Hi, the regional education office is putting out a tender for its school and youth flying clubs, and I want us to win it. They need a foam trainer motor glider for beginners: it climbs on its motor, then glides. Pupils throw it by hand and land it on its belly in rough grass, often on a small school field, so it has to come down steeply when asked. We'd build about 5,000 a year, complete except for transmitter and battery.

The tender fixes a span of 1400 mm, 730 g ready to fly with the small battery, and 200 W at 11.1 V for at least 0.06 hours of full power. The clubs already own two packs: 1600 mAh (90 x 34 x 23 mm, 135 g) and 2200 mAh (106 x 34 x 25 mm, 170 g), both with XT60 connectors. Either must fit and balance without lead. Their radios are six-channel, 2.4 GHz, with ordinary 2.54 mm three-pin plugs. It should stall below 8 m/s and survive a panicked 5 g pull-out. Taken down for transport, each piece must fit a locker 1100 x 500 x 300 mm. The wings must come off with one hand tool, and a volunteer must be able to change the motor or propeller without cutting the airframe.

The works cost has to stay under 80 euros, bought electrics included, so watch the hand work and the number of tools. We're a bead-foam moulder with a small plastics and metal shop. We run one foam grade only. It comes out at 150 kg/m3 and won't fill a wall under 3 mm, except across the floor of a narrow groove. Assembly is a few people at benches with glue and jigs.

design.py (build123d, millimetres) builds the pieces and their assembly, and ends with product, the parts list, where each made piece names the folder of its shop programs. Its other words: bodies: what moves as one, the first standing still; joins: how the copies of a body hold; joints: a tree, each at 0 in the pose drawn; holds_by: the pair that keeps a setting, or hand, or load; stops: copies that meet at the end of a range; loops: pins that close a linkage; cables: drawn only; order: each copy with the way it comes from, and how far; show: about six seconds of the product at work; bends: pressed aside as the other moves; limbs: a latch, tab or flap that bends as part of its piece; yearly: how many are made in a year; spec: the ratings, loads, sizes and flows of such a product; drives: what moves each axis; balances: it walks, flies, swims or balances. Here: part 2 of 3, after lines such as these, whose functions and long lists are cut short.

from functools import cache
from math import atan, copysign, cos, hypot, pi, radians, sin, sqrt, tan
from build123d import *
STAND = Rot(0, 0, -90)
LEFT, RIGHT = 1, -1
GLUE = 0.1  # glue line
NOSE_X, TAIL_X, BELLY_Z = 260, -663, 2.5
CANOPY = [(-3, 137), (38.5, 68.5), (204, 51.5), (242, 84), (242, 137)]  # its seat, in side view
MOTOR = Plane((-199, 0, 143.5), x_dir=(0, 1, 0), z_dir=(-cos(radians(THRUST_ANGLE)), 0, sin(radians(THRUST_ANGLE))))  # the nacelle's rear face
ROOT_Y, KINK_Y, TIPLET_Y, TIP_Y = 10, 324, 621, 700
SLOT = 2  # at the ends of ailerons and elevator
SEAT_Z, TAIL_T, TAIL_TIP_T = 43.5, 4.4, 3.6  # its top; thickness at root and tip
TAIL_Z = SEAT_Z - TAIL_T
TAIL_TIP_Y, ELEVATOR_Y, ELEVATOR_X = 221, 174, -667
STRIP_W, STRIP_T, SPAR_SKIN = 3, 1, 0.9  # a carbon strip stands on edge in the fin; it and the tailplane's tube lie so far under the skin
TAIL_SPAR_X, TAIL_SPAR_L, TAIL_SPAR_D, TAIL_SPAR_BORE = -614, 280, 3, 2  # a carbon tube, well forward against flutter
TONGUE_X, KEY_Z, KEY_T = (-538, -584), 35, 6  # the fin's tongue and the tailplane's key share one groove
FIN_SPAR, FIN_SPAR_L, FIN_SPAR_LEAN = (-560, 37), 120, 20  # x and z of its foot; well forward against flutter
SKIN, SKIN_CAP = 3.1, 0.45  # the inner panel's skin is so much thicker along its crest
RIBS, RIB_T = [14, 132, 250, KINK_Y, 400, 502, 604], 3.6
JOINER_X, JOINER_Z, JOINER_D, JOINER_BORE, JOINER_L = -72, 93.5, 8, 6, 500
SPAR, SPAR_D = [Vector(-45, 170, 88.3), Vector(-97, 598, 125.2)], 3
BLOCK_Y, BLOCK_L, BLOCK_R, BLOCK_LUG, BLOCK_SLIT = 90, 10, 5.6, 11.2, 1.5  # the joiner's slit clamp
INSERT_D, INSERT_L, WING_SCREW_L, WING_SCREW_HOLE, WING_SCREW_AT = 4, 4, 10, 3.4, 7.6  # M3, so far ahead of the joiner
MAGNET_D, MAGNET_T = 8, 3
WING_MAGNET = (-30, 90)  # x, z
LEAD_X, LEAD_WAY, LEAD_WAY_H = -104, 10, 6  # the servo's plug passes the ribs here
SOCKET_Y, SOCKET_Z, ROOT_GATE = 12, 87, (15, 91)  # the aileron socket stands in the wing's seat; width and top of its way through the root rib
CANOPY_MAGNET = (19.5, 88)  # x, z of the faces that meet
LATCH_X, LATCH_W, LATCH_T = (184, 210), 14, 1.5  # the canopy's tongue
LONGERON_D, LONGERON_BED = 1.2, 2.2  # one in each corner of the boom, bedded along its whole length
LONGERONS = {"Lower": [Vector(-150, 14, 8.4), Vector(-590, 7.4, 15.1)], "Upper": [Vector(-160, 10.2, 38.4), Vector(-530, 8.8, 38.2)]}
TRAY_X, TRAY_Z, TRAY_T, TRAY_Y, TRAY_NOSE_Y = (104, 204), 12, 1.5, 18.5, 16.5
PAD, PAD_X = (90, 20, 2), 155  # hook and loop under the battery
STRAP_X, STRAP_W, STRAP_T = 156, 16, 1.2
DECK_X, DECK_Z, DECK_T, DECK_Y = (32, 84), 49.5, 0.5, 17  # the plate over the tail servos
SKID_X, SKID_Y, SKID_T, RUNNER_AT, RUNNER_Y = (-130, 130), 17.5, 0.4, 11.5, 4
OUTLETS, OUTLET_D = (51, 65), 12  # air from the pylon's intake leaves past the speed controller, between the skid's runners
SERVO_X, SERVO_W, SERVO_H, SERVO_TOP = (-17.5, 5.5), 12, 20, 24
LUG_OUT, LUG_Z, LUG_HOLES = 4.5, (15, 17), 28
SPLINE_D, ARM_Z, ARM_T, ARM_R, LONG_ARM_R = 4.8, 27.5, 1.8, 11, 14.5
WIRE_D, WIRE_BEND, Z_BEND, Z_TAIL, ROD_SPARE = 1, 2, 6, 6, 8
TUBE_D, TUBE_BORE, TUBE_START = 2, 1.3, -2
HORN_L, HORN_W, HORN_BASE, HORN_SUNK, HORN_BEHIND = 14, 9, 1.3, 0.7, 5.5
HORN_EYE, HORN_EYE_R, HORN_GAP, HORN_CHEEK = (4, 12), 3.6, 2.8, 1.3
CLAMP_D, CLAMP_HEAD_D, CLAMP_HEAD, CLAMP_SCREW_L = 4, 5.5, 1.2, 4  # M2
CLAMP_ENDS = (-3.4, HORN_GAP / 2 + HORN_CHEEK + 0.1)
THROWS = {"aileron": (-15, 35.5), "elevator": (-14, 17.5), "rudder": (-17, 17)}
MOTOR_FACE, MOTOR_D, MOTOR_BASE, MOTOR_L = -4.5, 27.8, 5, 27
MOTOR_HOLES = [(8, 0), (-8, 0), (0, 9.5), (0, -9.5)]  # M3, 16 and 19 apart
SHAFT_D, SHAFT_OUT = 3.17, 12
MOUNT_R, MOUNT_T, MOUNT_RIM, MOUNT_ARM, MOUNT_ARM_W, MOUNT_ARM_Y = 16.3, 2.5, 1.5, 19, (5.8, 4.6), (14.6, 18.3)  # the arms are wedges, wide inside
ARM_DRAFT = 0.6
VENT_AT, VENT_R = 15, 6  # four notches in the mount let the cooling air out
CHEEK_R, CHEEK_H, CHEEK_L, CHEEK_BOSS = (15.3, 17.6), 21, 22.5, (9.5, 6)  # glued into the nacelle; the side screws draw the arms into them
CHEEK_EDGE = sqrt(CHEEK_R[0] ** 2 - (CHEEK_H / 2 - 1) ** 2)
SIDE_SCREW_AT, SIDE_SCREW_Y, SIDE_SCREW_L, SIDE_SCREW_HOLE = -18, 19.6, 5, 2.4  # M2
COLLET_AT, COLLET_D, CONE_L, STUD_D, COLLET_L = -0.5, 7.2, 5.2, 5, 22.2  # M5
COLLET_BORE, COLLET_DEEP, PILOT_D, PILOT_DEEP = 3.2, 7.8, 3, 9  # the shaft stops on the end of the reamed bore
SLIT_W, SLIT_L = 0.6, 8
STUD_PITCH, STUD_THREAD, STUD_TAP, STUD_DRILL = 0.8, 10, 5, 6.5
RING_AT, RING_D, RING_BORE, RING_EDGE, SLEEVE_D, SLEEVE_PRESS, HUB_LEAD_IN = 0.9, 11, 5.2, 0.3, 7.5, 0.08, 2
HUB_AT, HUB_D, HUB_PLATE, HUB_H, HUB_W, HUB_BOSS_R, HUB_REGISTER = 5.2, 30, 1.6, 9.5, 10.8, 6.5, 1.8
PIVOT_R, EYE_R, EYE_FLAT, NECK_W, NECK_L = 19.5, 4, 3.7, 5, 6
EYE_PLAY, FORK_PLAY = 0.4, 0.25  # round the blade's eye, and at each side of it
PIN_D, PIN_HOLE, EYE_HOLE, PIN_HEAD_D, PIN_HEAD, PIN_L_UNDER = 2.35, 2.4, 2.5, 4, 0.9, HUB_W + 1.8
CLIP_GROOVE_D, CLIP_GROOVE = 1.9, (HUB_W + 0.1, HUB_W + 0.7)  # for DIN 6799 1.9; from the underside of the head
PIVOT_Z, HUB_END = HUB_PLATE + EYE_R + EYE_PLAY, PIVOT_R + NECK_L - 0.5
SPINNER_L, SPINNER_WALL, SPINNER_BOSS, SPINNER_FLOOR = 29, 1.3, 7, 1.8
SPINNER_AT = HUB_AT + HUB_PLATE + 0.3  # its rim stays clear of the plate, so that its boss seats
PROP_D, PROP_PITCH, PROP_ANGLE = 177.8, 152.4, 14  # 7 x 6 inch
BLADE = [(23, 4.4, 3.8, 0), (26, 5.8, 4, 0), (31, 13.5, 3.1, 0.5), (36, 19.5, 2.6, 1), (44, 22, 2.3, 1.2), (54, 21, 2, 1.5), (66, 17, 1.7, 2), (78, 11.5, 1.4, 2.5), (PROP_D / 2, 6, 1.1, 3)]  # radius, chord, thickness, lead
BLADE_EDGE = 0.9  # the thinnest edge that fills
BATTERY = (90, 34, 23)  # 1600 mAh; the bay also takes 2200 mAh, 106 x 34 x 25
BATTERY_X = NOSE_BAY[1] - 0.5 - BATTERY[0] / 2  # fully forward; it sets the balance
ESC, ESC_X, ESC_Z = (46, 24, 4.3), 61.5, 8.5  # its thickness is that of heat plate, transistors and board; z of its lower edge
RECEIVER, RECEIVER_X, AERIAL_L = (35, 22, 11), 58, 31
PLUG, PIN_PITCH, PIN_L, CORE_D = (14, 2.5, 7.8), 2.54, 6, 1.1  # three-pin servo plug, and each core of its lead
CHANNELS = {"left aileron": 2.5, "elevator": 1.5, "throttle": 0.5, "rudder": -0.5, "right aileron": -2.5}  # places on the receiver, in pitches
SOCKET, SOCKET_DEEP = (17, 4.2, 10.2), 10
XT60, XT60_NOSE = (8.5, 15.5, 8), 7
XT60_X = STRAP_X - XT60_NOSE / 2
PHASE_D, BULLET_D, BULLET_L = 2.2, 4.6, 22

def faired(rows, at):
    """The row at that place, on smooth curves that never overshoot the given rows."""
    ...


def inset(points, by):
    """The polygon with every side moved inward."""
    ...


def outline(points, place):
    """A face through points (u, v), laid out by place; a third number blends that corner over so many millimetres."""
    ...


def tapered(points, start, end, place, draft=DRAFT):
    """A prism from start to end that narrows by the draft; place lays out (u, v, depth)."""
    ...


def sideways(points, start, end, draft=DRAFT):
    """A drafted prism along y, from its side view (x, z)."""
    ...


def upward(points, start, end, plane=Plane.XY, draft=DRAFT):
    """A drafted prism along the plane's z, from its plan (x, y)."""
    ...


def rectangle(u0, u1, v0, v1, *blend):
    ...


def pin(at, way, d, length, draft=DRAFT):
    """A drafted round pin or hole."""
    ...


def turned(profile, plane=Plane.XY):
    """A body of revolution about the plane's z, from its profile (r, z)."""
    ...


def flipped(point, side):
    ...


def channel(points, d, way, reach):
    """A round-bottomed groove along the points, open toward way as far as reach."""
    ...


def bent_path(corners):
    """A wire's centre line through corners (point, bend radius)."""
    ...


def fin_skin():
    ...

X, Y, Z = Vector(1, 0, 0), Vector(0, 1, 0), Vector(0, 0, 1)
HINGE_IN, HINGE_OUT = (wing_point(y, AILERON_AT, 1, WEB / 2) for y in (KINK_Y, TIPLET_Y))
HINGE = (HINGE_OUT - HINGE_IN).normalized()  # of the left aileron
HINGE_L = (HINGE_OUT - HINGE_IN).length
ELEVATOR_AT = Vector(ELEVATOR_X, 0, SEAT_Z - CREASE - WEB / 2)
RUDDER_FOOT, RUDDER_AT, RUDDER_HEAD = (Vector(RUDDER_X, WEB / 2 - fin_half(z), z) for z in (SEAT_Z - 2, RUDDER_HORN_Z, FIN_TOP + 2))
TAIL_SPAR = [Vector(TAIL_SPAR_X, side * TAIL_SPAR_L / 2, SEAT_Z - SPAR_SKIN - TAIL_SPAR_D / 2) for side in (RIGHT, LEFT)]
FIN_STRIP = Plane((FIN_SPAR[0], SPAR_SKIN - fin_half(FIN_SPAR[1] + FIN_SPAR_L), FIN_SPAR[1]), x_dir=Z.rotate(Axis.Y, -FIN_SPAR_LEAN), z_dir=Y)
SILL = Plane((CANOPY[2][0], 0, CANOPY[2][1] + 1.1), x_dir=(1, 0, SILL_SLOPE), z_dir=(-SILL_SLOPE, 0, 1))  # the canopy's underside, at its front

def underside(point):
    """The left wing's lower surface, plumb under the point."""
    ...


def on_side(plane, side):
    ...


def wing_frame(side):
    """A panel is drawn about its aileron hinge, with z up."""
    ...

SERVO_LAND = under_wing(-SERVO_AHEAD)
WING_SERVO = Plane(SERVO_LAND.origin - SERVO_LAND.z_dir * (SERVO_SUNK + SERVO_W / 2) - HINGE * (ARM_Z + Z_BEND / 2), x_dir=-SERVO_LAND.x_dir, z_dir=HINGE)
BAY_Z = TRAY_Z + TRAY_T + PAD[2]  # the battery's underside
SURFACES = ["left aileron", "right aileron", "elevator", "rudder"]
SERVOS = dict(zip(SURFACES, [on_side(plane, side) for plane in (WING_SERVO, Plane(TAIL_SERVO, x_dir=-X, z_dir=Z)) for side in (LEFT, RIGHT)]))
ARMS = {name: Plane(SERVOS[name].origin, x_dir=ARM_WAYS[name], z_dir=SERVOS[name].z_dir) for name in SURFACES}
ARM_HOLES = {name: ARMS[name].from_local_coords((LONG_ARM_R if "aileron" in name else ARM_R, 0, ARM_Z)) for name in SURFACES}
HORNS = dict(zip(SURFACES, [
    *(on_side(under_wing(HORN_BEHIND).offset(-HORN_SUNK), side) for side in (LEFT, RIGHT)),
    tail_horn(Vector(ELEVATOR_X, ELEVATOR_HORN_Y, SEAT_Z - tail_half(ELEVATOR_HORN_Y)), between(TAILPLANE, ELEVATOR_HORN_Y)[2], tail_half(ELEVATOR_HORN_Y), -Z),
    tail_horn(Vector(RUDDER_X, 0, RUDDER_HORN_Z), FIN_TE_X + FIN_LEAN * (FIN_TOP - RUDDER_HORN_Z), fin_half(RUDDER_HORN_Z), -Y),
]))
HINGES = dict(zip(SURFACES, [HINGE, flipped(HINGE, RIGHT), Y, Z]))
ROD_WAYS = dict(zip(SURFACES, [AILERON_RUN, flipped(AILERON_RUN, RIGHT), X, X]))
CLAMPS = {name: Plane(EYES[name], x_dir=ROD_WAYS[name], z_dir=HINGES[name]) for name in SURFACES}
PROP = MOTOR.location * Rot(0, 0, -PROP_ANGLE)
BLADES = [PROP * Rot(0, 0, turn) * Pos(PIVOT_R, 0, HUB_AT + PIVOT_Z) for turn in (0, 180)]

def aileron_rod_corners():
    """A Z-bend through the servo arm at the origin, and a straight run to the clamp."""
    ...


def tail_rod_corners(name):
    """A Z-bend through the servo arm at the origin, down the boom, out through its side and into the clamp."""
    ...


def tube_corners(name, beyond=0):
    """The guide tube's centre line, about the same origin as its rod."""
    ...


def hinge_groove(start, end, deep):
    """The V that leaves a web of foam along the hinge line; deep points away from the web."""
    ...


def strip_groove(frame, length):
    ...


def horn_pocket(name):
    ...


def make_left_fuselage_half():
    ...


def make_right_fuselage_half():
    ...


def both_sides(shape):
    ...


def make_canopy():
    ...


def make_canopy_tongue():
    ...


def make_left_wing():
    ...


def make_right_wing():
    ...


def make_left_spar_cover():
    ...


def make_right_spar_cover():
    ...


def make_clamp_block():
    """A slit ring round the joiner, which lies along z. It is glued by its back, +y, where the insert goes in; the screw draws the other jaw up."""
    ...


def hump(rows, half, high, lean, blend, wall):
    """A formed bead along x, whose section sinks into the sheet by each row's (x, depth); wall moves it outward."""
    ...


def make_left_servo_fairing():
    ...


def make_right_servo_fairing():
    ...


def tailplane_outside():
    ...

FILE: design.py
def tailplane_cores():
    slots = [upward(rectangle(-710, ELEVATOR_X + 3, y - SLOT / 2 - 0.1, y + SLOT / 2 + 0.1), TAIL_Z - 1, SEAT_Z + 1) for y in (-ELEVATOR_Y, ELEVATOR_Y)]
    spar_groove = channel([TAIL_SPAR[0] - Y, TAIL_SPAR[1] + Y], TAIL_SPAR_D + 2 * GLUE, -Z, 10)
    return [hinge_groove(ELEVATOR_AT - Y * ELEVATOR_Y, ELEVATOR_AT + Y * ELEVATOR_Y, -Z), *slots, horn_pocket("elevator"), spar_groove]


def make_tailplane():
    with BuildPart() as tailplane:
        add(tailplane_outside())
        for core in tailplane_cores():
            add(core, mode=Mode.SUBTRACT)
    return tailplane.part


def fin_outside():
    with BuildPart() as outside:
        add(fin_skin())
        add(both_sides(sideways(rectangle(TONGUE_X[1], TONGUE_X[0], KEY_Z, SEAT_Z + 2), 0, KEY_T / 2)))
        add(horn_pocket("rudder"), mode=Mode.SUBTRACT)
    return outside.part.solid()


def fin_cores():
    return [hinge_groove(RUDDER_FOOT, RUDDER_HEAD, (RUDDER_HEAD - RUDDER_FOOT).cross(X)), strip_groove(FIN_STRIP, FIN_SPAR_L)]


def make_fin():
    with BuildPart() as fin:
        add(fin_outside())
        add(fin_cores(), mode=Mode.SUBTRACT)
    return fin.part


# ---------------------------------------------------------------- linkages


def horn_gap():
    """The room between the uprights."""
    return upward(rectangle(-HORN_L - 2, HORN_L, -HORN_GAP / 2 - 0.15, HORN_GAP / 2 + 0.15), HORN_EYE[1] + HORN_EYE_R + 1.5, HORN_BASE, draft=0.55)


def make_horn():
    """Two uprights on a base; x looks toward the servo."""
    (eye_x, eye_z), half = HORN_EYE, HORN_GAP / 2 + HORN_CHEEK
    with BuildPart() as horn:
        with BuildSketch(Plane.XZ):
            Rectangle(HORN_L, HORN_BASE, align=(Align.MAX, Align.MIN))
        extrude(amount=HORN_W / 2, both=True, taper=0.6)
        with BuildSketch(Plane.XZ):
            Polygon((2 - HORN_L, HORN_BASE / 2), (-0.6, HORN_BASE / 2), (eye_x + 2.5, eye_z - 2.2), (eye_x - 2.2, eye_z + 2.5), align=None)
            with Locations(HORN_EYE):
                Circle(HORN_EYE_R)
        extrude(amount=half, both=True, taper=1)
        with BuildSketch(Plane.XZ):
            with Locations(HORN_EYE):
                Circle(CLAMP_D / 2 + 0.05)
        extrude(amount=half, both=True, mode=Mode.SUBTRACT)
        add(horn_gap(), mode=Mode.SUBTRACT)
    return horn.part


def clamp_profile():
    (low, high), r, head = CLAMP_ENDS, CLAMP_D / 2 - 0.05, CLAMP_HEAD_D / 2
    return [(0, low), (r - 0.3, low), (r, low + 0.3), (r, high), (head, high), (head, high + CLAMP_HEAD), (0, high + CLAMP_HEAD)]


def make_wire_clamp():
    """A barrel that turns in the horn; the wire crosses it along x, and an M2 screw bears on the wire."""
    with BuildPart() as clamp:
        with BuildSketch(Plane.XZ):
            Polygon(*clamp_profile(), align=None)
        revolve()
        Cylinder(1, 20, mode=Mode.SUBTRACT)
        Cylinder(WIRE_D / 2 + 0.05, 10, rotation=(0, 90, 0), mode=Mode.SUBTRACT)
    return clamp.part


def swept(corners, d, bore=0):
    path = bent_path(corners)
    with BuildPart() as rod:
        with BuildSketch(Plane(path @ 0, z_dir=path % 0)):
            Circle(d / 2)
            if bore:
                Circle(bore / 2, mode=Mode.SUBTRACT)
        sweep(path=path)
    return rod.part


def make_aileron_pushrod():
    return swept(aileron_rod_corners(), WIRE_D)


def make_elevator_pushrod():
    return swept(tail_rod_corners("elevator"), WIRE_D)


def make_rudder_pushrod():
    return swept(tail_rod_corners("rudder"), WIRE_D)


def make_guide_tube(name):
    return swept(tube_corners(name), TUBE_D, TUBE_BORE)


# ---------------------------------------------------------------- drive


def arm_plan(side):
    (inner, outer), (wide, narrow) = MOUNT_ARM_Y, MOUNT_ARM_W
    return [(side * inner, -wide / 2), (side * outer, -narrow / 2), (side * outer, narrow / 2), (side * inner, wide / 2)]


def mount_moulding():
    """The motor's face lies on z = 0; two arms reach forward past the can to the side screws. It draws out rearward with the motor."""
    with BuildPart() as mount:
        with BuildSketch():
            Circle(MOUNT_R)
            with PolarLocations(VENT_AT, 4, 45):
                Circle(VENT_R, mode=Mode.SUBTRACT)
            for side in (LEFT, RIGHT):
                Polygon(*arm_plan(side)[::side], align=None)
        extrude(amount=-MOTOR_FACE, taper=1)
        add(turned([(0, MOUNT_T), (MOUNT_R - MOUNT_RIM, MOUNT_T, 0.7), (MOUNT_R - MOUNT_RIM + 0.1, 1 - MOTOR_FACE), (0, 1 - MOTOR_FACE)]), mode=Mode.SUBTRACT)
        add([upward(arm_plan(side), 0, -MOUNT_ARM, draft=ARM_DRAFT) for side in (LEFT, RIGHT)])
        with BuildSketch():
            Circle(4.2)
            with Locations(*MOTOR_HOLES):
                Circle(1.7)
        extrude(amount=MOUNT_T, mode=Mode.SUBTRACT)
    return mount.part


def make_motor_mount():
    with BuildPart() as mount:
        add(mount_moulding())
        with Locations((0, 0, SIDE_SCREW_AT - MOTOR_FACE)):  # tapped M2
            Cylinder(1, 2 * SIDE_SCREW_Y, rotation=(0, 90, 0), mode=Mode.SUBTRACT)
    return mount.part


def cheek_boss(grown=0.0, beyond=0):
    """The cone under a side screw's head, which bridges the arm."""
    foot, top = (d / 2 + grown for d in CHEEK_BOSS)
    profile = [(0, CHEEK_R[0]), (foot, CHEEK_R[0]), (top, SIDE_SCREW_Y), *[(top - 0.1, SIDE_SCREW_Y + beyond)] * bool(beyond), (0, SIDE_SCREW_Y + beyond)]
    return turned(profile, Plane((0, 0, SIDE_SCREW_AT), z_dir=X))


def cheek_outside():
    reach = rectangle(MOTOR_FACE - CHEEK_L, MOTOR_FACE, -CHEEK_H / 2, CHEEK_H / 2)
    with BuildPart() as outside:
        add(tapered(reach, CHEEK_EDGE, CHEEK_R[1] + 1, lambda z, y, x: (x, y, z), draft=0.6))
        Cylinder(CHEEK_R[1], 2 * CHEEK_L, align=UNDER, mode=Mode.INTERSECT)
        add(cheek_boss())
    return outside.part.solid()


def cheek_cores():
    """The room for the motor, the V that the mount's arm wedges in, and the screw's hole."""
    (inner, outer), (wide, narrow) = MOUNT_ARM_Y, MOUNT_ARM_W
    mouth = wide / 2 + (wide - narrow) / (outer - inner)
    plan = [(inner - 2, -mouth), (outer, -narrow / 2), (outer, narrow / 2), (inner - 2, mouth)]
    groove = upward(inset(plan, -tan(radians(ARM_DRAFT))), MOTOR_FACE + 1, MOTOR_FACE - MOUNT_ARM - 0.5, draft=ARM_DRAFT)
    room = Solid.make_cylinder(CHEEK_R[0], CHEEK_L + 4, Plane.XY.offset(MOTOR_FACE - CHEEK_L - 2))
    return [room, groove, Solid.make_cylinder(SIDE_SCREW_HOLE / 2, 6, Plane((inner, 0, SIDE_SCREW_AT), z_dir=X))]


def make_mount_cheek():
    """A shell about the motor's axis, on +x; the mount's disc seats on its end."""
    with BuildPart() as cheek:
        add(cheek_outside())
        for core in cheek_cores():
            add(core, mode=Mode.SUBTRACT)
    return cheek.part


def collet_profile():
    r = STUD_D / 2
    return [(0, 0), (COLLET_D / 2, 0), (r, CONE_L), (r, COLLET_L - 0.5), (r - 0.5, COLLET_L), (0, COLLET_L)]


def drilled(d, depth):
    """A hole with its drill's point, along z from 0."""
    way = 1 if depth > 0 else -1
    return turned([(0, 0), (d / 2, 0), (d / 2, depth), (0, depth + way * d / 2 * tan(radians(31)))])


def make_collet():
    """The nut draws its slit cone into the ring, which shuts it on the motor's shaft."""
    with BuildPart() as collet:
        with BuildSketch(Plane.XZ):
            Polygon(*collet_profile(), align=None)
        revolve()
        add(drilled(PILOT_D, PILOT_DEEP), mode=Mode.SUBTRACT)
        Cylinder(COLLET_BORE / 2, COLLET_DEEP, align=ON_FLOOR, mode=Mode.SUBTRACT)
        with Locations((0, 0, COLLET_L)):
            add(drilled(1.6, -STUD_DRILL), mode=Mode.SUBTRACT)
            Cylinder(1, STUD_TAP, align=(Align.CENTER, Align.CENTER, Align.MAX), mode=Mode.SUBTRACT)
        Box(2 * COLLET_D, SLIT_W, 2 * SLIT_L, mode=Mode.SUBTRACT)
    return collet.part


def ring_profile():
    slope, seat = (COLLET_D - STUD_D) / 2 / CONE_L, HUB_AT - RING_AT
    mouth, top = COLLET_D / 2 - slope * (RING_AT - COLLET_AT), seat + HUB_H
    return [(mouth, 0), (RING_D / 2 - RING_EDGE, 0), (RING_D / 2, RING_EDGE), (RING_D / 2, seat), (SLEEVE_D / 2, seat), (SLEEVE_D / 2, top - RING_EDGE), (SLEEVE_D / 2 - RING_EDGE, top), (RING_BORE / 2, top), (RING_BORE / 2, (mouth - RING_BORE / 2) / slope)]


def make_cone_ring():
    """Its knurled sleeve drives the hub and reaches through it, so that the nut clamps metal on metal."""
    with BuildPart() as ring:
        with BuildSketch(Plane.XZ):
            Polygon(*ring_profile(), align=None)
        revolve()
    return ring.part


def hub_moulding():
    """A back plate with the spinner's register, and a bar with a fork at each end. The fork's floor stops the open blade, and its wall the folded one."""
    wall_x, fork, register, bore = PIVOT_R - EYE_R - EYE_PLAY, NECK_W / 2 + FORK_PLAY + 0.07, HUB_D / 2 - SPINNER_WALL - 0.15, (SLEEVE_D - SLEEVE_PRESS) / 2
    with BuildPart() as hub:
        with BuildSketch():
            Circle(HUB_D / 2)
        extrude(amount=HUB_PLATE, taper=1)
        with BuildSketch(Plane.XY.offset(HUB_PLATE)):
            Circle(register)
            Circle(register - 1.2, mode=Mode.SUBTRACT)
        extrude(amount=HUB_REGISTER, taper=1)
        with BuildSketch():
            Rectangle(2 * HUB_END, HUB_W)
            Circle(HUB_BOSS_R)
        extrude(amount=HUB_H, taper=1)
        chamfer(hub.edges().filter_by(Axis.Y).group_by(Axis.Z)[-1], 2)
        for side in (LEFT, RIGHT):
            add(upward(rectangle(side * (wall_x - 0.07), side * (HUB_END + 2), -fork, fork), HUB_H + 1, HUB_PLATE, draft=0.6), mode=Mode.SUBTRACT)
            add(upward(rectangle(side * HUB_BOSS_R, side * (wall_x - 2), -3, 3, 1.5), HUB_H + 1, HUB_PLATE), mode=Mode.SUBTRACT)
        add(turned([(0, 0), (bore + 0.4, 0), (bore, HUB_LEAD_IN), (bore, HUB_H), (0, HUB_H)]), mode=Mode.SUBTRACT)
    return hub.part


def make_propeller_hub():
    with BuildPart() as hub:
        add(hub_moulding())
        with Locations((PIVOT_R, 0, PIVOT_Z), (-PIVOT_R, 0, PIVOT_Z)):
            Cylinder(PIN_HOLE / 2, 2 * HUB_W, rotation=(90, 0, 0), mode=Mode.SUBTRACT)
    return hub.part


def pin_profile():
    """The headed blank; the head's face lies on z = 0."""
    r, head = PIN_D / 2, PIN_HEAD_D / 2
    return [(0, -PIN_L_UNDER), (r - 0.3, -PIN_L_UNDER), (r, 0.3 - PIN_L_UNDER), (r, 0), (head, 0), (head, PIN_HEAD - 0.3), (head - 0.3, PIN_HEAD), (0, PIN_HEAD)]


def make_blade_pin():
    with BuildPart() as blade_pin:
        with BuildSketch(Plane.XZ):
            Polygon(*pin_profile(), align=None)
        revolve()
        with BuildSketch(Plane.XY.offset(-CLIP_GROOVE[0])):
            Circle(PIN_D)
            Circle(CLIP_GROOVE_D / 2, mode=Mode.SUBTRACT)
        extrude(amount=CLIP_GROOVE[0] - CLIP_GROOVE[1], mode=Mode.SUBTRACT)
    return blade_pin.part


def blade_point(r, u, v):
    """A point of the blade at radius r: u toward the leading edge, v toward the suction side."""
    angle = atan(PROP_PITCH / (2 * pi * r)) * min(1, 0.2 + (r - BLADE[0][0]) / 10)
    return Vector(r - PIVOT_R, -u * cos(angle) + v * sin(angle), -u * sin(angle) - v * cos(angle))


def blade_section(r):
    _, chord, thick, lead = faired(BLADE, r)
    shaped = min(1, (r - BLADE[0][0]) / 10)  # the round shank becomes a cambered aerofoil
    turns = [2 * pi * (k + 0.5) / 14 for k in range(14)]
    faces = [copysign(shaped * BLADE_EDGE / 2, sin(t)) + (thick - shaped * BLADE_EDGE) / 2 * sin(t) * (1 + 0.25 * shaped * cos(t)) for t in turns]
    points = [blade_point(r, lead + chord / 2 * cos(t), face + 0.035 * shaped * chord * sin(t) ** 2) for t, face in zip(turns, faces)]
    return Face(Wire([Edge.make_spline(points, periodic=True, parameters=list(range(15)))]))


BLADE_RADII = [23, 25.5, 28, 31, 34.5, 38.5, 44, 51, 59, 67, 75, 82, PROP_D / 2]


def blade_moulding():
    """Right-handed seen from behind; its pivot is the y axis."""
    with BuildPart() as blade:
        loft([blade_section(r) for r in BLADE_RADII])
        with BuildSketch(Plane.XZ):
            Circle(EYE_R)
            heel = EYE_R + EYE_PLAY - 0.15  # the faces that meet the hub at the ends of the fold
            Polygon((0, -EYE_R), (NECK_L - 1.5, -heel), (NECK_L - 0.5, -heel), (NECK_L + 1.5, -1), (NECK_L + 1.5, 1), (NECK_L - 2, heel + 0.05), (NECK_L - 3, heel + 0.05), (0, EYE_R), align=None)
        extrude(amount=NECK_W / 2, both=True)
        for side in (1, -1):  # a flat, so that the gate's mark clears the hub
            add(upward(rectangle(-2 * EYE_R, -EYE_FLAT, -NECK_W, NECK_W), side * EYE_R, 0), mode=Mode.SUBTRACT)
    return blade.part


def make_propeller_blade():
    with BuildPart() as blade:
        add(blade_moulding())
        Cylinder(EYE_HOLE / 2, 2 * NECK_W, rotation=(90, 0, 0), mode=Mode.SUBTRACT)
    return blade.part


def ogive(wall):
    r, high = HUB_D / 2 - wall, SPINNER_L - wall
    rim = Edge.make_bezier((r, 0, 0), (r - 0.5, 0, 0.45 * high), (0.5 * r, 0, high), (0, 0, high))
    return Face(Wire([rim, Edge.make_line(rim @ 1, (0, 0, 0)), Edge.make_line((0, 0, 0), rim @ 0)]))


SPINNER_SEAT = COLLET_AT + COLLET_L - SPINNER_AT  # its boss stands on the collet's end


def spinner_cores():
    with BuildPart() as room:
        revolve(ogive(SPINNER_WALL))
        add(Solid.make_cone(SPINNER_BOSS / 2 - 0.2, SPINNER_BOSS / 2 + 0.2, SPINNER_L - SPINNER_SEAT, Plane.XY.offset(SPINNER_SEAT)), mode=Mode.SUBTRACT)
        fillet(room.edges().filter_by(lambda e: e.is_closed).sort_by(Axis.Z)[-1], 0.4)
    notches = upward(rectangle(-HUB_D, HUB_D, -HUB_W / 2 - 0.5, HUB_W / 2 + 0.5), -1, HUB_H - HUB_PLATE + 0.3, draft=3)
    return [room.part.solid(), notches, Solid.make_cylinder(1.2, SPINNER_FLOOR + 1, Plane.XY.offset(SPINNER_SEAT - 1))]


def spinner_outside():
    with BuildPart() as outside:
        revolve(ogive(0))
        add(pin((0, 0, SPINNER_L + 1), -Z, 4.8, SPINNER_L + 1 - SPINNER_SEAT - SPINNER_FLOOR, draft=0.7), mode=Mode.SUBTRACT)
    return outside.part.solid()


def make_spinner():
    with BuildPart() as spinner:
        add(spinner_outside())
        for core in spinner_cores():
            add(core, mode=Mode.SUBTRACT)
    return spinner.part


# ---------------------------------------------------------------- tray, cover and skid


def tray_outline():
    """Tapered with the nose, and notched for the strap."""
    (rear, front), a, b, waist = TRAY_X, STRAP_X - STRAP_W / 2 - 0.5, STRAP_X + STRAP_W / 2 + 0.5, BATTERY[1] / 2
    half = [(rear, TRAY_Y), (a, TRAY_Y), (a, waist), (b, waist), (b, TRAY_Y - 0.5), (front, TRAY_NOSE_Y)]
    return [(x, -y) for x, y in half] + half[::-1]


def make_battery_tray():
    with BuildPart() as tray:
        with BuildSketch():
            Polygon(*tray_outline(), align=None)
        extrude(amount=TRAY_T)
    return tray.part


DECK_CORNER = 3


def make_servo_cover():
    with BuildPart() as cover:
        with BuildSketch():
            RectangleRounded(DECK_X[1] - DECK_X[0], 2 * DECK_Y, DECK_CORNER)
        extrude(amount=DECK_T)
    return cover.part


def skid_runners(wall=0.0):
    end, high = (SKID_X[1] - SKID_X[0]) / 2 - 2, BELLY_Z - SKID_T
    runner = hump([(-end, high + 0.6), (22 - end, 0), (end - 22, 0), (end, high + 0.6)], RUNNER_Y, high, 1.6, 1.4, wall)
    return [runner.moved(Location(Y * side * RUNNER_AT)) for side in (LEFT, RIGHT)]


def make_belly_skid():
    """Drawn upside down, as it is formed. Its runners keep the air outlets off the ground."""
    with BuildPart() as skid:
        with BuildSketch():
            Rectangle(SKID_X[1] - SKID_X[0], 2 * SKID_Y)
            with Locations(*((x - sum(SKID_X) / 2, 0) for x in OUTLETS)):
                Circle(OUTLET_D / 2, mode=Mode.SUBTRACT)
        extrude(amount=SKID_T)
        for runner in skid_runners(SKID_T):
            add(runner.split(Plane.XY))
        add(skid_runners(), mode=Mode.SUBTRACT)
    return skid.part


# ---------------------------------------------------------------- bought pieces

ON_FLOOR = (Align.CENTER, Align.CENTER, Align.MIN)
UNDER = (Align.CENTER, Align.CENTER, Align.MAX)


def make_round(d, length, bore=0, edge=0):
    """Carbon rod and tube, magnets, washers and bullets, along z from 0."""
    with BuildPart() as piece:
        Cylinder(d / 2, length, align=ON_FLOOR)
        if edge:
            chamfer(piece.edges().filter_by(GeomType.CIRCLE), edge)
        if bore:
            Cylinder(bore / 2, length, align=ON_FLOOR, mode=Mode.SUBTRACT)
    return piece.part


def make_strip(length):
    with BuildPart() as strip:
        Box(length, STRIP_T, STRIP_W, align=(Align.MIN, Align.CENTER, Align.MIN))
    return strip.part


def make_screw(d, length, head_d, head_h, dome=0.2, key=0):
    """The head's face lies on z = 0; key is its hexagon socket, else it has a cross recess."""
    with BuildPart() as screw:
        Cylinder(d / 2, length, align=UNDER)
        chamfer(screw.edges().sort_by(Axis.Z)[0], 0.12 * d)
        Cylinder(head_d / 2, head_h, align=ON_FLOOR)
        fillet(screw.edges().sort_by(Axis.Z)[-1], dome)
        with BuildSketch(Plane.XY.offset(head_h)):
            if key:
                RegularPolygon(key / 2, 6, major_radius=False)
            else:
                Rectangle(d, 0.5)
                Rectangle(0.5, d)
        extrude(amount=-0.55 * head_h, mode=Mode.SUBTRACT)
    return screw.part


def make_insert():
    with BuildPart() as insert:
        Cylinder(INSERT_D / 2, INSERT_L, align=UNDER)
        Cylinder(1.5, INSERT_L, align=UNDER, mode=Mode.SUBTRACT)
    return insert.part


def make_clip():
    """Open toward -y."""
    with BuildPart() as clip:
        with BuildSketch():
            Circle(2.25)
            Circle(CLIP_GROOVE_D / 2, mode=Mode.SUBTRACT)
            Rectangle(1.61, 3, align=(Align.CENTER, Align.MAX), mode=Mode.SUBTRACT)
        extrude(amount=0.5)
    return clip.part


def make_nut():
    with BuildPart() as nut:
        with BuildSketch():
            RegularPolygon(4, 6, major_radius=False)
        extrude(amount=4.7)
        add(turned([(STUD_D / 2, 0), (4, 0), (4.9, 0.5), (4.9, 4.2), (4, 4.7), (STUD_D / 2, 4.7)]), mode=Mode.INTERSECT)
    return nut.part


def make_servo():
    (a, b), (low, high) = SERVO_X, LUG_Z
    with BuildPart() as servo:
        with Locations(((a + b) / 2, 0, 0)):
            Box(b - a, SERVO_W, SERVO_H, align=ON_FLOOR)
        fillet(servo.edges().filter_by(Axis.Z), 0.8)
        with BuildSketch(Plane.XY.offset(low)):
            with Locations(((a + b) / 2, 0)):
                Rectangle(b - a + 2 * LUG_OUT, SERVO_W)
                with GridLocations(LUG_HOLES, 0, 2, 1):
                    Circle(1, mode=Mode.SUBTRACT)
        extrude(amount=high - low)
        with BuildSketch(Plane.XY.offset(SERVO_H)):  # the gear train's dome
            Circle(b - 0.1)
            with Locations((-6, 0)):
                Circle(2.8)
        extrude(amount=SERVO_TOP - SERVO_H)
        with Locations((0, 0, SERVO_TOP)):
            Cylinder(SPLINE_D / 2 + 0.05, 5, align=UNDER, mode=Mode.SUBTRACT)
    return servo.part


def make_servo_arm(reach):
    """The output spline with its arm and screw; the arm points along x."""
    with BuildPart() as arm:
        with Locations((0, 0, SERVO_TOP - 4.9)):
            Cylinder(SPLINE_D / 2, 6, align=ON_FLOOR)
        with Locations((0, 0, SERVO_TOP + 0.2)):
            Cylinder(3.4, ARM_Z - SERVO_TOP, align=ON_FLOOR)
        with BuildSketch(Plane.XY.offset(ARM_Z)):
            Circle(3.4)
            with Locations((reach, 0)):
                Circle(2)
            make_hull()
            with Locations((reach, 0), (reach - 2.5, 0), (reach - 5, 0)):
                Circle(WIRE_D / 2 + 0.05, mode=Mode.SUBTRACT)
        extrude(amount=ARM_T / 2, both=True)
        with Locations((0, 0, ARM_Z)):
            Cylinder(1.9, ARM_T, align=ON_FLOOR)
    return arm.part


STACK = (-MOTOR_BASE - 3.5, -MOTOR_BASE - 17.5)  # 14 mm of laminations


def make_motor_stator():
    """Base, bearing tube with its two bearings, and twelve wound teeth; the mounting face is z = 0."""
    with BuildPart() as stator:
        Cylinder(MOTOR_D / 2, MOTOR_BASE, align=UNDER)
        Cylinder(5.5, -STACK[1] + 1, align=UNDER)
        with BuildSketch(Plane.XY.offset(STACK[0])):
            Circle(11)
            Circle(10, mode=Mode.SUBTRACT)
            with PolarLocations(10.5, 12, 15):
                Rectangle(2, 1.2, mode=Mode.SUBTRACT)
        extrude(amount=STACK[1] - STACK[0])
        with Locations((0, 0, sum(STACK) / 2)):
            with PolarLocations(7.7, 12):
                Box(5, 2.6, STACK[0] - STACK[1] + 3)
        with BuildSketch():
            with PolarLocations(10.5, 4, 45):
                SlotOverall(6, 3.6, rotation=90)
        extrude(amount=-MOTOR_BASE, mode=Mode.SUBTRACT)
        with Locations(*MOTOR_HOLES):
            Cylinder(1.5, MOTOR_BASE, align=UNDER, mode=Mode.SUBTRACT)
        with BuildSketch(Plane.XY, Plane.XY.offset(STACK[1] - 0.6)):  # the bearings' shields
            Circle(3.5)
            Circle(2.3, mode=Mode.SUBTRACT)
        extrude(amount=-0.4, mode=Mode.SUBTRACT)
        Cylinder(SHAFT_D / 2 + 0.02, 2 * MOTOR_L, mode=Mode.SUBTRACT)
    return stator.part


def make_motor_rotor():
    """Bell with fourteen magnets, shaft and circlip."""
    r, mouth = MOTOR_D / 2, -MOTOR_BASE - 0.6
    with BuildPart() as rotor:
        with BuildSketch(Plane.XZ):
            Polygon((0, SHAFT_OUT), (0, -MOTOR_L), (r - 1.5, -MOTOR_L), (r, 1.5 - MOTOR_L), (r, mouth), (r - 1, mouth), (r - 1, 2 - MOTOR_L), (3, 2 - MOTOR_L), (3, STACK[1] - 1.1), (SHAFT_D / 2, STACK[1] - 1.1), (SHAFT_D / 2, 0.1), (3, 0.1), (3, 0.7), (SHAFT_D / 2, 0.7), (SHAFT_D / 2, SHAFT_OUT - 0.3), (SHAFT_D / 2 - 0.3, SHAFT_OUT), align=None)
        revolve()
        with Locations((0, 0, sum(STACK) / 2)):
            with PolarLocations(12.2, 14):
                Box(1.7, 4, STACK[0] - STACK[1])
        with Locations((0, 0, -MOTOR_L)):
            with PolarLocations(8, 6):
                Cylinder(2.6, 2, align=ON_FLOOR, mode=Mode.SUBTRACT)
    return rotor.part


def make_battery():
    with BuildPart() as battery:
        Box(*BATTERY, align=ON_FLOOR)
        fillet(battery.edges(), 2.5)
    return battery.part


def make_battery_pad():
    with BuildPart() as pad:
        Box(*PAD, align=ON_FLOOR)
    return pad.part


def make_battery_strap():
    width, height = BATTERY[1], BAY_Z + BATTERY[2] - TRAY_Z
    with BuildPart() as strap:
        with BuildSketch(Plane.YZ):
            with Locations((0, height / 2)):
                RectangleRounded(width + 2 * STRAP_T, height + 2 * STRAP_T, STRAP_T + 0.3)
                Rectangle(width, height, mode=Mode.SUBTRACT)
            with Locations((0, height + 1.5 * STRAP_T)):  # the lapped end
                Rectangle(width - 6, STRAP_T)
        extrude(amount=STRAP_W / 2, both=True)
    return strap.part


def make_speed_controller():
    """Heat plate, six transistors and the board; on it processor and regulator, and at its front end the capacitor."""
    (length, width, height), can = ESC, 7
    with BuildPart() as esc:
        with Locations((-can / 2, 0, 0)):
            Box(length - can, width, 1.5, align=ON_FLOOR)
        with Locations((-can / 2, 0, 1.5)):
            with GridLocations(11, 11, 3, 2):
                Box(6, 5, 1.2, align=ON_FLOOR)
        with Locations((-can / 2, 0, 2.7)):
            Box(length - can, width, height - 2.7, align=ON_FLOOR)
        with Locations((-8, -3, height)):
            Box(7, 7, 1.2, align=ON_FLOOR)
        with Locations((-2, 7, height), (6, 7, height)):
            Box(6.5, 6, 2.5, align=ON_FLOOR)
        with Locations((length / 2 - can / 2 - 0.2, 1, 3.5)):
            Cylinder(can / 2, 11, rotation=(90, 0, 0))
    return esc.part


def contacts(x, y, way):
    """The three pins of one servo plug, from x."""
    return [Solid.make_cylinder(0.35, PIN_L, Plane((x, y, k * PIN_PITCH), z_dir=X * way)) for k in (-1, 0, 1)]


def make_receiver():
    """Six rows of pins stand in a bay at the front; the origin lies at their roots."""
    length, width, height = RECEIVER
    with BuildPart() as receiver:
        with Locations((PIN_L + 1 - length / 2, 0, 0)):
            Box(length, width, height)
        fillet(receiver.edges().filter_by(Axis.Z), 1.5)
        Box(PIN_L + 1, 6 * PIN_PITCH + 0.4, PLUG[2] + 0.4, align=(Align.MIN, Align.CENTER, Align.CENTER), mode=Mode.SUBTRACT)
        for k in range(6):
            add(contacts(0, (k - 2.5) * PIN_PITCH, 1))
        with Locations(Plane((PIN_L + 1 - length, 0, 0), z_dir=-X)):  # the aerial
            Cylinder(0.5, AERIAL_L, align=ON_FLOOR)
    return receiver.part


def make_servo_plug():
    with BuildPart() as plug:
        Box(*PLUG, align=(Align.MIN, Align.CENTER, Align.CENTER))
        chamfer(plug.edges().filter_by(Axis.X).group_by(Axis.Y)[0], 0.5)  # keys it
        add(contacts(0, 0, 1), mode=Mode.SUBTRACT)
    return plug.part


def make_lead_socket():
    with BuildPart() as socket:
        with Locations((SOCKET_DEEP - SOCKET[0] / 2, 0, 0)):
            Box(*SOCKET)
        Box(SOCKET_DEEP, PLUG[1] + 0.2, PLUG[2] + 0.2, align=(Align.MIN, Align.CENTER, Align.CENTER), mode=Mode.SUBTRACT)
        add(contacts(0, 0, 1))
    return socket.part


def make_xt60(shrouded):
    """The battery's half has a nose, the controller's a shroud for it; two bevels set the polarity."""
    length, width, height = XT60

    def keyed(less):
        w, h = width / 2 - less, height / 2 - less
        return outline([(-w, -h), (w - 2, -h), (w, 2 - h), (w, h - 2), (w - 2, h), (-w, h)], lambda y, z: (0, y, z))

    with BuildPart() as plug:
        extrude(keyed(0), length + XT60_NOSE * shrouded, dir=X * (-1 if shrouded else 1))
        extrude(keyed(1 if shrouded else 0.98), XT60_NOSE, dir=-X, mode=Mode.SUBTRACT if shrouded else Mode.ADD)
    return plug.part


# ---------------------------------------------------------------- places of the loose electrics

TRAY_TOP, DECK_TOP = TRAY_Z + TRAY_T, DECK_Z + DECK_T
PINS_AT = Vector(RECEIVER_X + RECEIVER[0] / 2 - PIN_L - 1, 0, DECK_TOP + RECEIVER[2] / 2)
SOCKETS = [Plane((LEAD_X, side * SOCKET_Y, SOCKET_Z), x_dir=Y * side, z_dir=X * side).location for side in (LEFT, RIGHT)]
XT60_AT = Vector(XT60_X, 0, BAY_Z + BATTERY[2] + 2 * STRAP_T + XT60[2] / 2)  # on the strap, where a hand reaches it
ESC_AT = Vector(ESC_X, 0, ESC_Z + ESC[1] / 2)
BULLET_WAY = Vector(-1, 0, 2).normalized()  # up the pylon's shaft, so that they come out behind the motor
BULLETS = [Vector(x, y, 82) for x, y in ((-165, -3), (-159, 0), (-165, 3))]
FAIRING_NORMAL = (underside(SERVO_LAND.origin - Y * 25) - underside(SERVO_LAND.origin)).cross(SERVO_LAND.x_dir).normalized() * -1
FAIRING = Plane(SERVO_LAND.origin - HINGE * Z_BEND / 4, x_dir=SERVO_LAND.x_dir, z_dir=FAIRING_NORMAL)
PIN_SEATS = [place * Rot(90, 0, 0) * Pos(0, 0, HUB_W / 2) for place in BLADES]


def along(start, end):
    return Plane(start, z_dir=Vector(end) - start).location

def rod_length(ends):
    return round((ends[1] - ends[0]).length - 1)


if __name__ == "__main__":
    sides = (LEFT, RIGHT)
    magnet, plug = make_round(MAGNET_D, MAGNET_T, edge=0.2), make_servo_plug()
    spar = make_round(SPAR_D, rod_length(SPAR))
    lower, upper = (make_round(LONGERON_D, rod_length(rod)) for rod in LONGERONS.values())
    block, insert, wing_screw = make_clamp_block(), make_insert(), make_screw(3, WING_SCREW_L, 5.5, 3, key=2.5)
    long_arm, arm, clip = make_servo_arm(LONG_ARM_R), make_servo_arm(ARM_R), make_clip()
    servo, horn, clamp, rod = make_servo(), make_horn(), make_wire_clamp(), make_aileron_pushrod()
    clamp_screw, motor_screw = make_screw(2, CLAMP_SCREW_L, 3.8, 2, key=1.5), make_screw(3, 6, 5.7, 1.65, 1.3, key=2)
    cheek, side_screw = make_mount_cheek(), make_screw(2, SIDE_SCREW_L, 4, 1.6, 0.8)
    blade, pivot, socket, bullet = make_propeller_blade(), make_blade_pin(), make_lead_socket(), make_round(BULLET_D, BULLET_L, PHASE_D + 0.1, 0.8)
    assembly = Compound(children=[
        Location() * make_left_fuselage_half(),  # Left fuselage half-1
        Location() * make_right_fuselage_half(),  # Right fuselage half-1
        Location() * make_canopy(),  # Canopy-1
        SILL.location * Pos(sum(LATCH_X) / 2 - CANOPY[2][0], 0, -LATCH_T) * make_canopy_tongue(),  # Canopy tongue-1
        *[Pos(CANOPY_MAGNET[0], 0, CANOPY_MAGNET[1] - down) * magnet for down in (MAGNET_T, 0)],  # Magnet
        *[Plane((WING_MAGNET[0], s * ROOT_Y, WING_MAGNET[1]), z_dir=Y * s * way).location * magnet for way in (-1, 1) for s in sides],  # Magnet
        *[along(*(flipped(p, s) for p in LONGERONS["Lower"])) * Pos(0, 0, 0.5) * lower for s in sides],  # Lower longeron
        *[along(*(flipped(p, s) for p in LONGERONS["Upper"])) * Pos(0, 0, 0.5) * upper for s in sides],  # Upper longeron
        Pos(0, 0, TRAY_Z) * make_battery_tray(),  # Battery tray-1
        Pos(sum(DECK_X) / 2, 0, DECK_Z) * make_servo_cover(),  # Servo cover-1
        Pos(sum(SKID_X) / 2, 0, BELLY_Z) * Rot(180, 0, 0) * make_belly_skid(),  # Belly skid-1
        Location() * make_fin(),  # Fin-1
        Location() * make_tailplane(),  # Tailplane-1
        FIN_STRIP.location * make_strip(FIN_SPAR_L),  # Fin spar-1
        along(*TAIL_SPAR) * make_round(TAIL_SPAR_D, TAIL_SPAR_L, TAIL_SPAR_BORE),  # Tailplane spar-1
        wing_frame(LEFT) * make_left_wing(),  # Left wing-1
        wing_frame(RIGHT) * make_right_wing(),  # Right wing-1
        Location() * make_left_spar_cover(),  # Left spar cover-1
        Location() * make_right_spar_cover(),  # Right spar cover-1
        *[along(*(flipped(p, s) for p in SPAR)) * Pos(0, 0, 0.5) * spar for s in sides],  # Wing spar
        Plane((JOINER_X, -JOINER_L / 2, JOINER_Z), z_dir=Y).location * make_round(JOINER_D, JOINER_L, JOINER_BORE, 0.4),  # Wing joiner-1
        *[Pos(JOINER_X, s * BLOCK_Y, JOINER_Z) * Rot(90, 0, 0) * block for s in sides],  # Clamp block
        *[Pos(JOINER_X + WING_SCREW_AT, s * BLOCK_Y, JOINER_Z + BLOCK_R) * insert for s in sides],  # Insert
        *[Pos(JOINER_X + WING_SCREW_AT, s * BLOCK_Y, JOINER_Z - BLOCK_R) * Rot(180, 0, 0) * wing_screw for s in sides],  # Wing screw
        on_side(FAIRING, LEFT).location * make_left_servo_fairing(),  # Left servo fairing-1
        on_side(FAIRING, RIGHT).location * make_right_servo_fairing(),  # Right servo fairing-1
        *[SERVOS[name].location * servo for name in SURFACES],  # Servo
        *[ARMS[name].location * long_arm for name in SURFACES[:2]],  # Long servo arm
        *[ARMS[name].location * arm for name in SURFACES[2:]],  # Short servo arm
        *[HORNS[name].location * horn for name in SURFACES],  # Horn
        *[CLAMPS[name].location * clamp for name in SURFACES],  # Wire clamp
        *[CLAMPS[name].location * Pos(0, 0, WIRE_D / 2 + CLAMP_SCREW_L) * clamp_screw for name in SURFACES],  # Clamp screw, thread lock
        *[Plane(ARM_HOLES[name], x_dir=ROD_WAYS[name], z_dir=HINGES[name]).location * rod for name in SURFACES[:2]],  # Aileron pushrod
        Location(ARM_HOLES["elevator"]) * make_elevator_pushrod(),  # Elevator pushrod-1
        Location(ARM_HOLES["rudder"]) * make_rudder_pushrod(),  # Rudder pushrod-1
        Location(ARM_HOLES["elevator"]) * make_guide_tube("elevator"),  # Elevator guide tube-1
        Location(ARM_HOLES["rudder"]) * make_guide_tube("rudder"),  # Rudder guide tube-1
        *[MOTOR.location * Rot(0, 0, turn) * cheek for turn in (0, 180)],  # Mount cheek
        MOTOR.location * Pos(0, 0, MOTOR_FACE) * make_motor_mount(),  # Motor mount-1
        MOTOR.location * Pos(0, 0, MOTOR_FACE) * make_motor_stator(),  # Motor stator-1
        PROP * Pos(0, 0, MOTOR_FACE) * make_motor_rotor(),  # Motor rotor-1
        *[MOTOR.location * Pos(x, y, MOTOR_FACE + MOUNT_T) * motor_screw for x, y in MOTOR_HOLES],  # Motor screw, thread lock
        *[MOTOR.location * Pos(s * SIDE_SCREW_Y, 0, SIDE_SCREW_AT) * Rot(0, s * 90, 0) * side_screw for s in sides],  # Mount screw
        PROP * Pos(0, 0, COLLET_AT) * make_collet(),  # Collet-1
        PROP * Pos(0, 0, RING_AT) * make_cone_ring(),  # Cone ring-1
        PROP * Pos(0, 0, HUB_AT) * make_propeller_hub(),  # Propeller hub-1
        PROP * Pos(0, 0, HUB_AT + HUB_H) * make_round(10, 1, 5.3),  # Propeller washer-1
        PROP * Pos(0, 0, HUB_AT + HUB_H + 1) * make_nut(),  # Propeller nut-1
        *[place * blade for place in BLADES],  # Propeller blade
        *[seat * pivot for seat in PIN_SEATS],  # Blade pin
        *[seat * Pos(0, 0, 0.05 - CLIP_GROOVE[1]) * clip for seat in PIN_SEATS],  # Pin clip
        PROP * Pos(0, 0, SPINNER_AT) * make_spinner(),  # Spinner-1
        PROP * Pos(0, 0, COLLET_AT + COLLET_L + SPINNER_FLOOR) * make_screw(2, 6, 3.8, 2, key=1.5),  # Spinner screw, nylon patch-1
        Pos(BATTERY_X, 0, BAY_Z) * make_battery(),  # Battery-1
        Pos(PAD_X, 0, TRAY_TOP) * make_battery_pad(),  # Battery pad-1
        Pos(STRAP_X, 0, TRAY_Z) * make_battery_strap(),  # Battery strap-1
        Location(ESC_AT + Y * ESC[2] / 2) * Rot(90, 0, 0) * make_speed_controller(),  # Speed controller-1
        Location(XT60_AT) * Rot(0, 0, 180) * make_xt60(False),  # Battery plug-1
        Location(XT60_AT) * Rot(0, 0, 180) * make_xt60(True),  # Controller plug-1
        *[Plane(at - BULLET_WAY * BULLET_L / 2, z_dir=BULLET_WAY).location * bullet for at in BULLETS],  # Bullet connector
        Location(PINS_AT) * make_receiver(),  # Receiver-1
        *[Location(PINS_AT + Y * k * PIN_PITCH) * plug for k in CHANNELS.values()],  # Servo plug
        *[place * plug for place in SOCKETS],  # Servo plug
        *[place * socket for place in SOCKETS],  # Aileron socket
    ])
    assembly.locate(STAND)


# ---------------------------------------------------------------- product


def v(point):
    """A point or direction of the aircraft, as the product stands."""
    return [round(c, 3) for c in (STAND * Location(Vector(point))).position]


def copies(name, count):
    return [f"{name}-{k + 1}" for k in range(count)]


def made(name, material, finish, **more):
    return {name: {"folder": name.lower().replace(" ", "_"), "material": material, "finish": finish, **more}}


def bought(name, what, grams=None, finish=None, **more):
    return {name: {"bought": what, **({"grams": grams} if grams else {}), **({"finish": finish} if finish else {}), **more}}


def thread(male, d, pitch, start, end):
    return {"male": male, "d": d, "pitch": pitch, "from": list(start), "to": list(end)}


def put(*names, way=None, travel=40, **more):
    return {"put": list(names), **({"from": v(Vector(way).normalized()), "travel": travel} if way else {}), **more}


def cable(d, colour, *points):
    return {"d": d, "finish": f"{colour} rubber", "through": [["frame", v(at), v(Vector(way).normalized())] for at, way in points]}


def servo_lead(*points):
    """Return, 5 V and signal, side by side; a third entry of a point says along what they lie there, if not along y."""
    return [cable(CORE_D, colour, *((Vector(at) + (*across, Y)[0] * k * CORE_D, way) for at, way, *across in points)) for k, colour in zip((-1, 0, 1), ("brown", "red", "orange"))]


def carbon(name, section, area, length):
    """A length of pultrusion, 1.55 g/cm3."""
    return bought(name, f"carbon fibre {section} x {length}", round(area * length * 1.55e-3, 1), "black plastic", material="carbon fibre")


def guide_tube(name):
    """A length of nylon tube, 1.14 g/cm3."""
    length = round(bent_path(tube_corners(name)).length)
    grams = round(pi / 4 * (TUBE_D**2 - TUBE_BORE**2) * length * 1.14e-3, 1)
    return bought(f"{name.title()} guide tube", f"nylon pushrod guide tube {TUBE_D} x {TUBE_BORE}, {length} long", grams, WHITE, material="PA6", flexible=True)


CLAMP_SCREW, MOTOR_SCREW, SPINNER_SCREW = "Clamp screw, thread lock", "Motor screw, thread lock", "Spinner screw, nylon patch"
RODS = dict(zip(SURFACES, ["Aileron pushrod-1", "Aileron pushrod-2", "Elevator pushrod-1", "Rudder pushrod-1"]))
SERVO_ARMS = dict(zip(SURFACES, copies("Long servo arm", 2) + copies("Short servo arm", 2)))
RECEIVER_PLUGS, WING_PLUGS = copies("Servo plug", len(CHANNELS)), copies("Servo plug", len(CHANNELS) + 2)[-2:]
NUMBER = {name: k + 1 for k, name in enumerate(SURFACES)}
SERVO_TRAVEL = dict(zip(SURFACES, [(-20.5, 53), (-53, 20.5), (-23.5, 19.5), (-18, 17)]))  # the transmitter's end points, for the throws
ROLL, AIRBRAKE = 20.5, 27  # of the aileron servos
SERVO, MOTOR_NAME = "micro servo 9 g, 180 deg travel, 4.8 to 6 V, 0.18 N m, with potentiometer", "brushless outrunner motor C2814, 1400 rpm/V, 11.1 V 200 W"
WHITE, AFT, DOWN = "#f4f4f2 plastic", MOTOR.z_dir, -Z
SIDES = {"Left": LEFT, "Right": RIGHT}


def aileron_limb(word, side):
    reach = HINGE_L * hypot(HINGE.X, HINGE.Y) - SLOT
    low, high = sorted((side * SLOT, side * reach))
    name = f"{word.lower()} aileron"
    return {"name": name, "of": f"{word} wing-1", "box": [[-55, low, -20], [0, high, 50]], "at": v(flipped(HINGE_IN, side)), "axis": v(HINGES[name] * side), "range": THROWS["aileron"], "with": [f"Horn-{NUMBER[name]}"]}


def wing_steps(word, side):
    k, name = (1 if side == LEFT else 2), f"{word.lower()} aileron"
    out = flipped(SERVO_LAND.z_dir, side)
    return [
        {"group": f"{word.lower()} clamp", "steps": [put(f"Clamp block-{k}"), put(f"Insert-{k}", way=Z, travel=10)]},
        {"group": f"{word.lower()} panel", "steps": [
            put(f"{word} wing-1"), put(f"@{word.lower()} clamp", way=DOWN), put(f"Wing spar-{k}", f"Magnet-{k + 4}", way=DOWN), put(f"Servo-{k}", SERVO_ARMS[name], way=out),
            put(f"{word} spar cover-1", way=DOWN), *horn_steps(name), put(RODS[name], in_place="threaded"), put(f"{CLAMP_SCREW}-{k}", way=HINGES[name], travel=8), put(f"{word} servo fairing-1", way=out),
        ]},
        put(WING_PLUGS[k - 1], way=Y * side),  # with the panel held a hand's width out on the joiner
        put(f"@{word.lower()} panel", way=Y * side, travel=JOINER_L / 2),
        put(f"Wing screw-{k}", way=DOWN, travel=15),
    ]


def through_cockpit(*names, run):
    """In by the canopy's opening, and so far along the fuselage; out again the same way."""
    return put(*names, path=[v(X * run), v(Z * 120)])


def horn_steps(name):
    return [put(f"Horn-{NUMBER[name]}", way=HORNS[name].z_dir, travel=10), put(f"Wire clamp-{NUMBER[name]}", way=HINGES[name], travel=12)]


def half_steps(word, side, name):
    k = 1 if side == LEFT else 2
    return [
        put(f"{word} fuselage half-1"), put(f"Magnet-{k + 2}", f"Aileron socket-{k}", way=Y * side),
        put(f"Lower longeron-{k}", f"Upper longeron-{k}", f"{name.title()} guide tube-1", f"Mount cheek-{k}", way=Y * -side),
        put(f"Servo-{k + 2}", SERVO_ARMS[name], way=Y * -side), put(RODS[name], in_place="threaded"),
    ]


def ailerons(left, right):
    """The two servos' angles; positive raises the aileron."""
    return {"left aileron servo": left, "right aileron servo": -right}


def plug_end(channel):
    return PINS_AT + Y * CHANNELS[channel] * PIN_PITCH + X * PLUG[0]


def cables():
    esc_front, esc_rear = ESC_X + ESC[0] / 2 - 7, ESC_X - ESC[0] / 2
    pack, plug_z, plug_front = BATTERY_X - BATTERY[0] / 2, XT60_AT.Z, XT60_X + XT60[0] + XT60_NOSE
    runs = []
    for y, z, colour in ((3.6, ESC_AT.Z + 9, "red"), (-3.6, ESC_AT.Z - 3, "black")):  # the loops let the plugs be lifted out and pulled apart
        runs.append(cable(2.8, colour, ((pack, y, BAY_Z + 4), -X), ((pack - 12, y, (BAY_Z + 4 + plug_z) / 2), Z), ((XT60_X - XT60[0], y, plug_z), X)))
        loop = [((plug_front, y, plug_z), X), ((plug_front + 10, y, plug_z + 10), Z), ((plug_front, y, plug_z + 20), -X), ((pack - 16, y, plug_z + 12), (-1, 0, -0.7))]
        runs.append(cable(2.4, colour, *loop, ((esc_front + 20, y, z + 5), (-1, 0, -0.7)), ((esc_front + 6, y + 0.8, z), -X), ((esc_front - 2, y + 0.8, z), -X)))
    for k, at, colour in zip((-1, 0, 1), BULLETS, ("red", "yellow", "black")):  # each is two wires that meet in a bullet connector
        base = MOTOR.from_local_coords((2.4 * k, MOTOR_D / 2, MOTOR_FACE - MOTOR_BASE / 2 - 1))
        y, z = 12 + 2.5 * k, ESC_AT.Z + 6 * k
        slack = [((-20, -12, z), -X), ((-85, -12, z), -X), ((-97, 0, z), Y), ((-85, 12, z), X), ((-55, y, z), X), ((-41, y, (z + 46) / 2), Z), ((-55, y, 46), -X)]  # 130 mm to draw out with the motor
        bullet = [(at - BULLET_WAY * BULLET_L / 2, BULLET_WAY), (at + BULLET_WAY * BULLET_L / 2, BULLET_WAY)]
        pylon = [((-118, y - 3, 56), -X), *bullet, ((-182, 2.4 * k, 117), (-0.5, 0, 1)), (base, (-0.4, 0, 1))]
        runs.append(cable(PHASE_D, colour, ((esc_rear, 0, z), -X), *slack, *pylon))
    bend_x, low = PINS_AT.X + PLUG[0] + 12, DECK_Z - 6
    runs += servo_lead(((esc_front, 0, ESC_Z + ESC[1] - 1), X), ((bend_x, 0.6, low), Z), (plug_end("throttle"), -X, Z))
    for name, side in (("elevator", LEFT), ("rudder", RIGHT)):
        foot = SERVOS[name].from_local_coords((SERVO_X[0], 0, 3))
        runs += servo_lead((foot, X), ((bend_x - 10, foot.Y, foot.Z), X), ((bend_x + 4, side * 11, 32), Z), ((bend_x + 4, side * 6, low + 3), Z), (plug_end(name), -X, Z))
    for socket, name, side in zip(SOCKETS, SURFACES, (LEFT, RIGHT)):
        back, end, plug = (socket * Pos(SOCKET_DEEP - SOCKET[0], 0, 0)).position, (socket * Pos(PLUG[0], 0, 0)).position, plug_end(name)
        over, inward = DECK_TOP + RECEIVER[2] + 8, Y * -side
        runs += servo_lead((plug, X), ((bend_x - 4, plug.Y, over - 6), Z), ((plug.X, plug.Y, over), -X), ((LEAD_X + 24, side * 3, over), -X), ((LEAD_X, side * 1.2, SOCKET_Z - 5), Z, X), (back, -inward, X))
        way = [underside(Vector(LEAD_X, y, 0)) + Z * (SKIN + LEAD_WAY_H / 2) for y in RIBS[:0:-1] if y <= KINK_Y]
        slack = [Vector(LEAD_X - aside, y, SOCKET_Z + 2) for y, aside in ((112, 0), (94, 34), (76, -8), (58, 34), (42, 0))]  # 90 mm to draw out at the root
        start = WING_SERVO.from_local_coords((4, 0, 0)) + SERVO_LAND.z_dir * 2.5
        runs += servo_lead((flipped(start, side), flipped(-HINGE, side), X), *((flipped(p, side), inward, X) for p in way), *((flipped(p, side), inward, Z) for p in slack), (end, inward, X))
    return runs


product = {
    "name": "Foam trainer motor glider, radio-controlled aircraft of 1400 mm span",
    "yearly": 5000,
    "balances": True,
    "pieces": {
        # The foam is steam-moulded EPO bead foam
        **made("Left fuselage half", "foam", WHITE), **made("Right fuselage half", "foam", WHITE),
        **made("Left wing", "foam", WHITE), **made("Right wing", "foam", WHITE),
        **made("Left spar cover", "foam", WHITE), **made("Right spar cover", "foam", WHITE),
        **made("Fin", "foam", WHITE), **made("Tailplane", "foam", WHITE),
        **made("Canopy", "foam", "#262626 paint"),
        **made("Canopy tongue", "plywood", "plywood"), **made("Battery tray", "plywood", "plywood"),
        **made("Servo cover", "ABS", WHITE), **made("Belly skid", "HIPS", WHITE),
        **made("Left servo fairing", "HIPS", WHITE), **made("Right servo fairing", "HIPS", WHITE),
        **made("Clamp block", "PA6-GF30", WHITE), **made("Horn", "ASA", WHITE),
        **made("Wire clamp", "brass C360", "nickel", threads=[thread(False, 2, 0.4, (0, 0, CLAMP_ENDS[0]), (0, 0, CLAMP_ENDS[1] + CLAMP_HEAD))]),
        **made("Aileron pushrod", "stainless spring steel 301", "stainless steel"),
        **made("Elevator pushrod", "stainless spring steel 301", "stainless steel", flexible=True), **made("Rudder pushrod", "stainless spring steel 301", "stainless steel", flexible=True),
        **made("Mount cheek", "PA6-GF30", WHITE),
        **made("Motor mount", "PA6-GF30", WHITE, threads=[thread(False, 2, 0.4, *((side * y, 0, SIDE_SCREW_AT - MOTOR_FACE) for y in MOUNT_ARM_Y[::-1])) for side in (LEFT, RIGHT)]),
        **made("Collet", "aluminium 7075-T6", "aluminium", threads=[thread(True, STUD_D, STUD_PITCH, (0, 0, COLLET_L), (0, 0, COLLET_L - STUD_THREAD)), thread(False, 2, 0.4, (0, 0, COLLET_L), (0, 0, COLLET_L - STUD_TAP))]),
        **made("Cone ring", "aluminium 6061-T6", "aluminium"),
        **made("Propeller hub", "PA6-GF30", "black plastic"), **made("Propeller blade", "PA6-GF30", "black plastic"),
        **made("Spinner", "ASA", WHITE), **made("Blade pin", "bolt steel 23MnB4", "zinc steel"),
        **bought("Wing joiner", "carbon fibre tube 8 x 6 x 500", 17, "black plastic", material="carbon fibre"),
        **bought("Wing spar", f"carbon fibre rod 3 x {rod_length(SPAR)}", 4.7, "black plastic", material="carbon fibre"),
        **carbon("Lower longeron", f"rod {LONGERON_D}", pi * LONGERON_D**2 / 4, rod_length(LONGERONS["Lower"])),
        **carbon("Upper longeron", f"rod {LONGERON_D}", pi * LONGERON_D**2 / 4, rod_length(LONGERONS["Upper"])),
        **carbon("Tailplane spar", f"tube {TAIL_SPAR_D} x {TAIL_SPAR_BORE}", pi * (TAIL_SPAR_D**2 - TAIL_SPAR_BORE**2) / 4, TAIL_SPAR_L),
        **carbon("Fin spar", f"strip {STRIP_W} x {STRIP_T}", STRIP_W * STRIP_T, FIN_SPAR_L),
        **guide_tube("elevator"), **guide_tube("rudder"),
        **bought("Magnet", "MAGNET 8x3"), **bought("Insert", "INSERT M3x4"), **bought("Wing screw", "ISO4762 M3x10"),
        **bought(CLAMP_SCREW, "ISO4762 M2x4"), **bought(MOTOR_SCREW, "ISO7380 M3x6"), **bought("Mount screw", "ISO7045 M2x5"),
        **bought("Propeller washer", "ISO7089 M5"), **bought("Propeller nut", "ISO4032 M5"),  # it runs down by hand on wet thread lock; the cone then holds the collet, and carries the drive
        **bought("Pin clip", "DIN6799 1.9"), **bought(SPINNER_SCREW, "ISO4762 M2x6"),
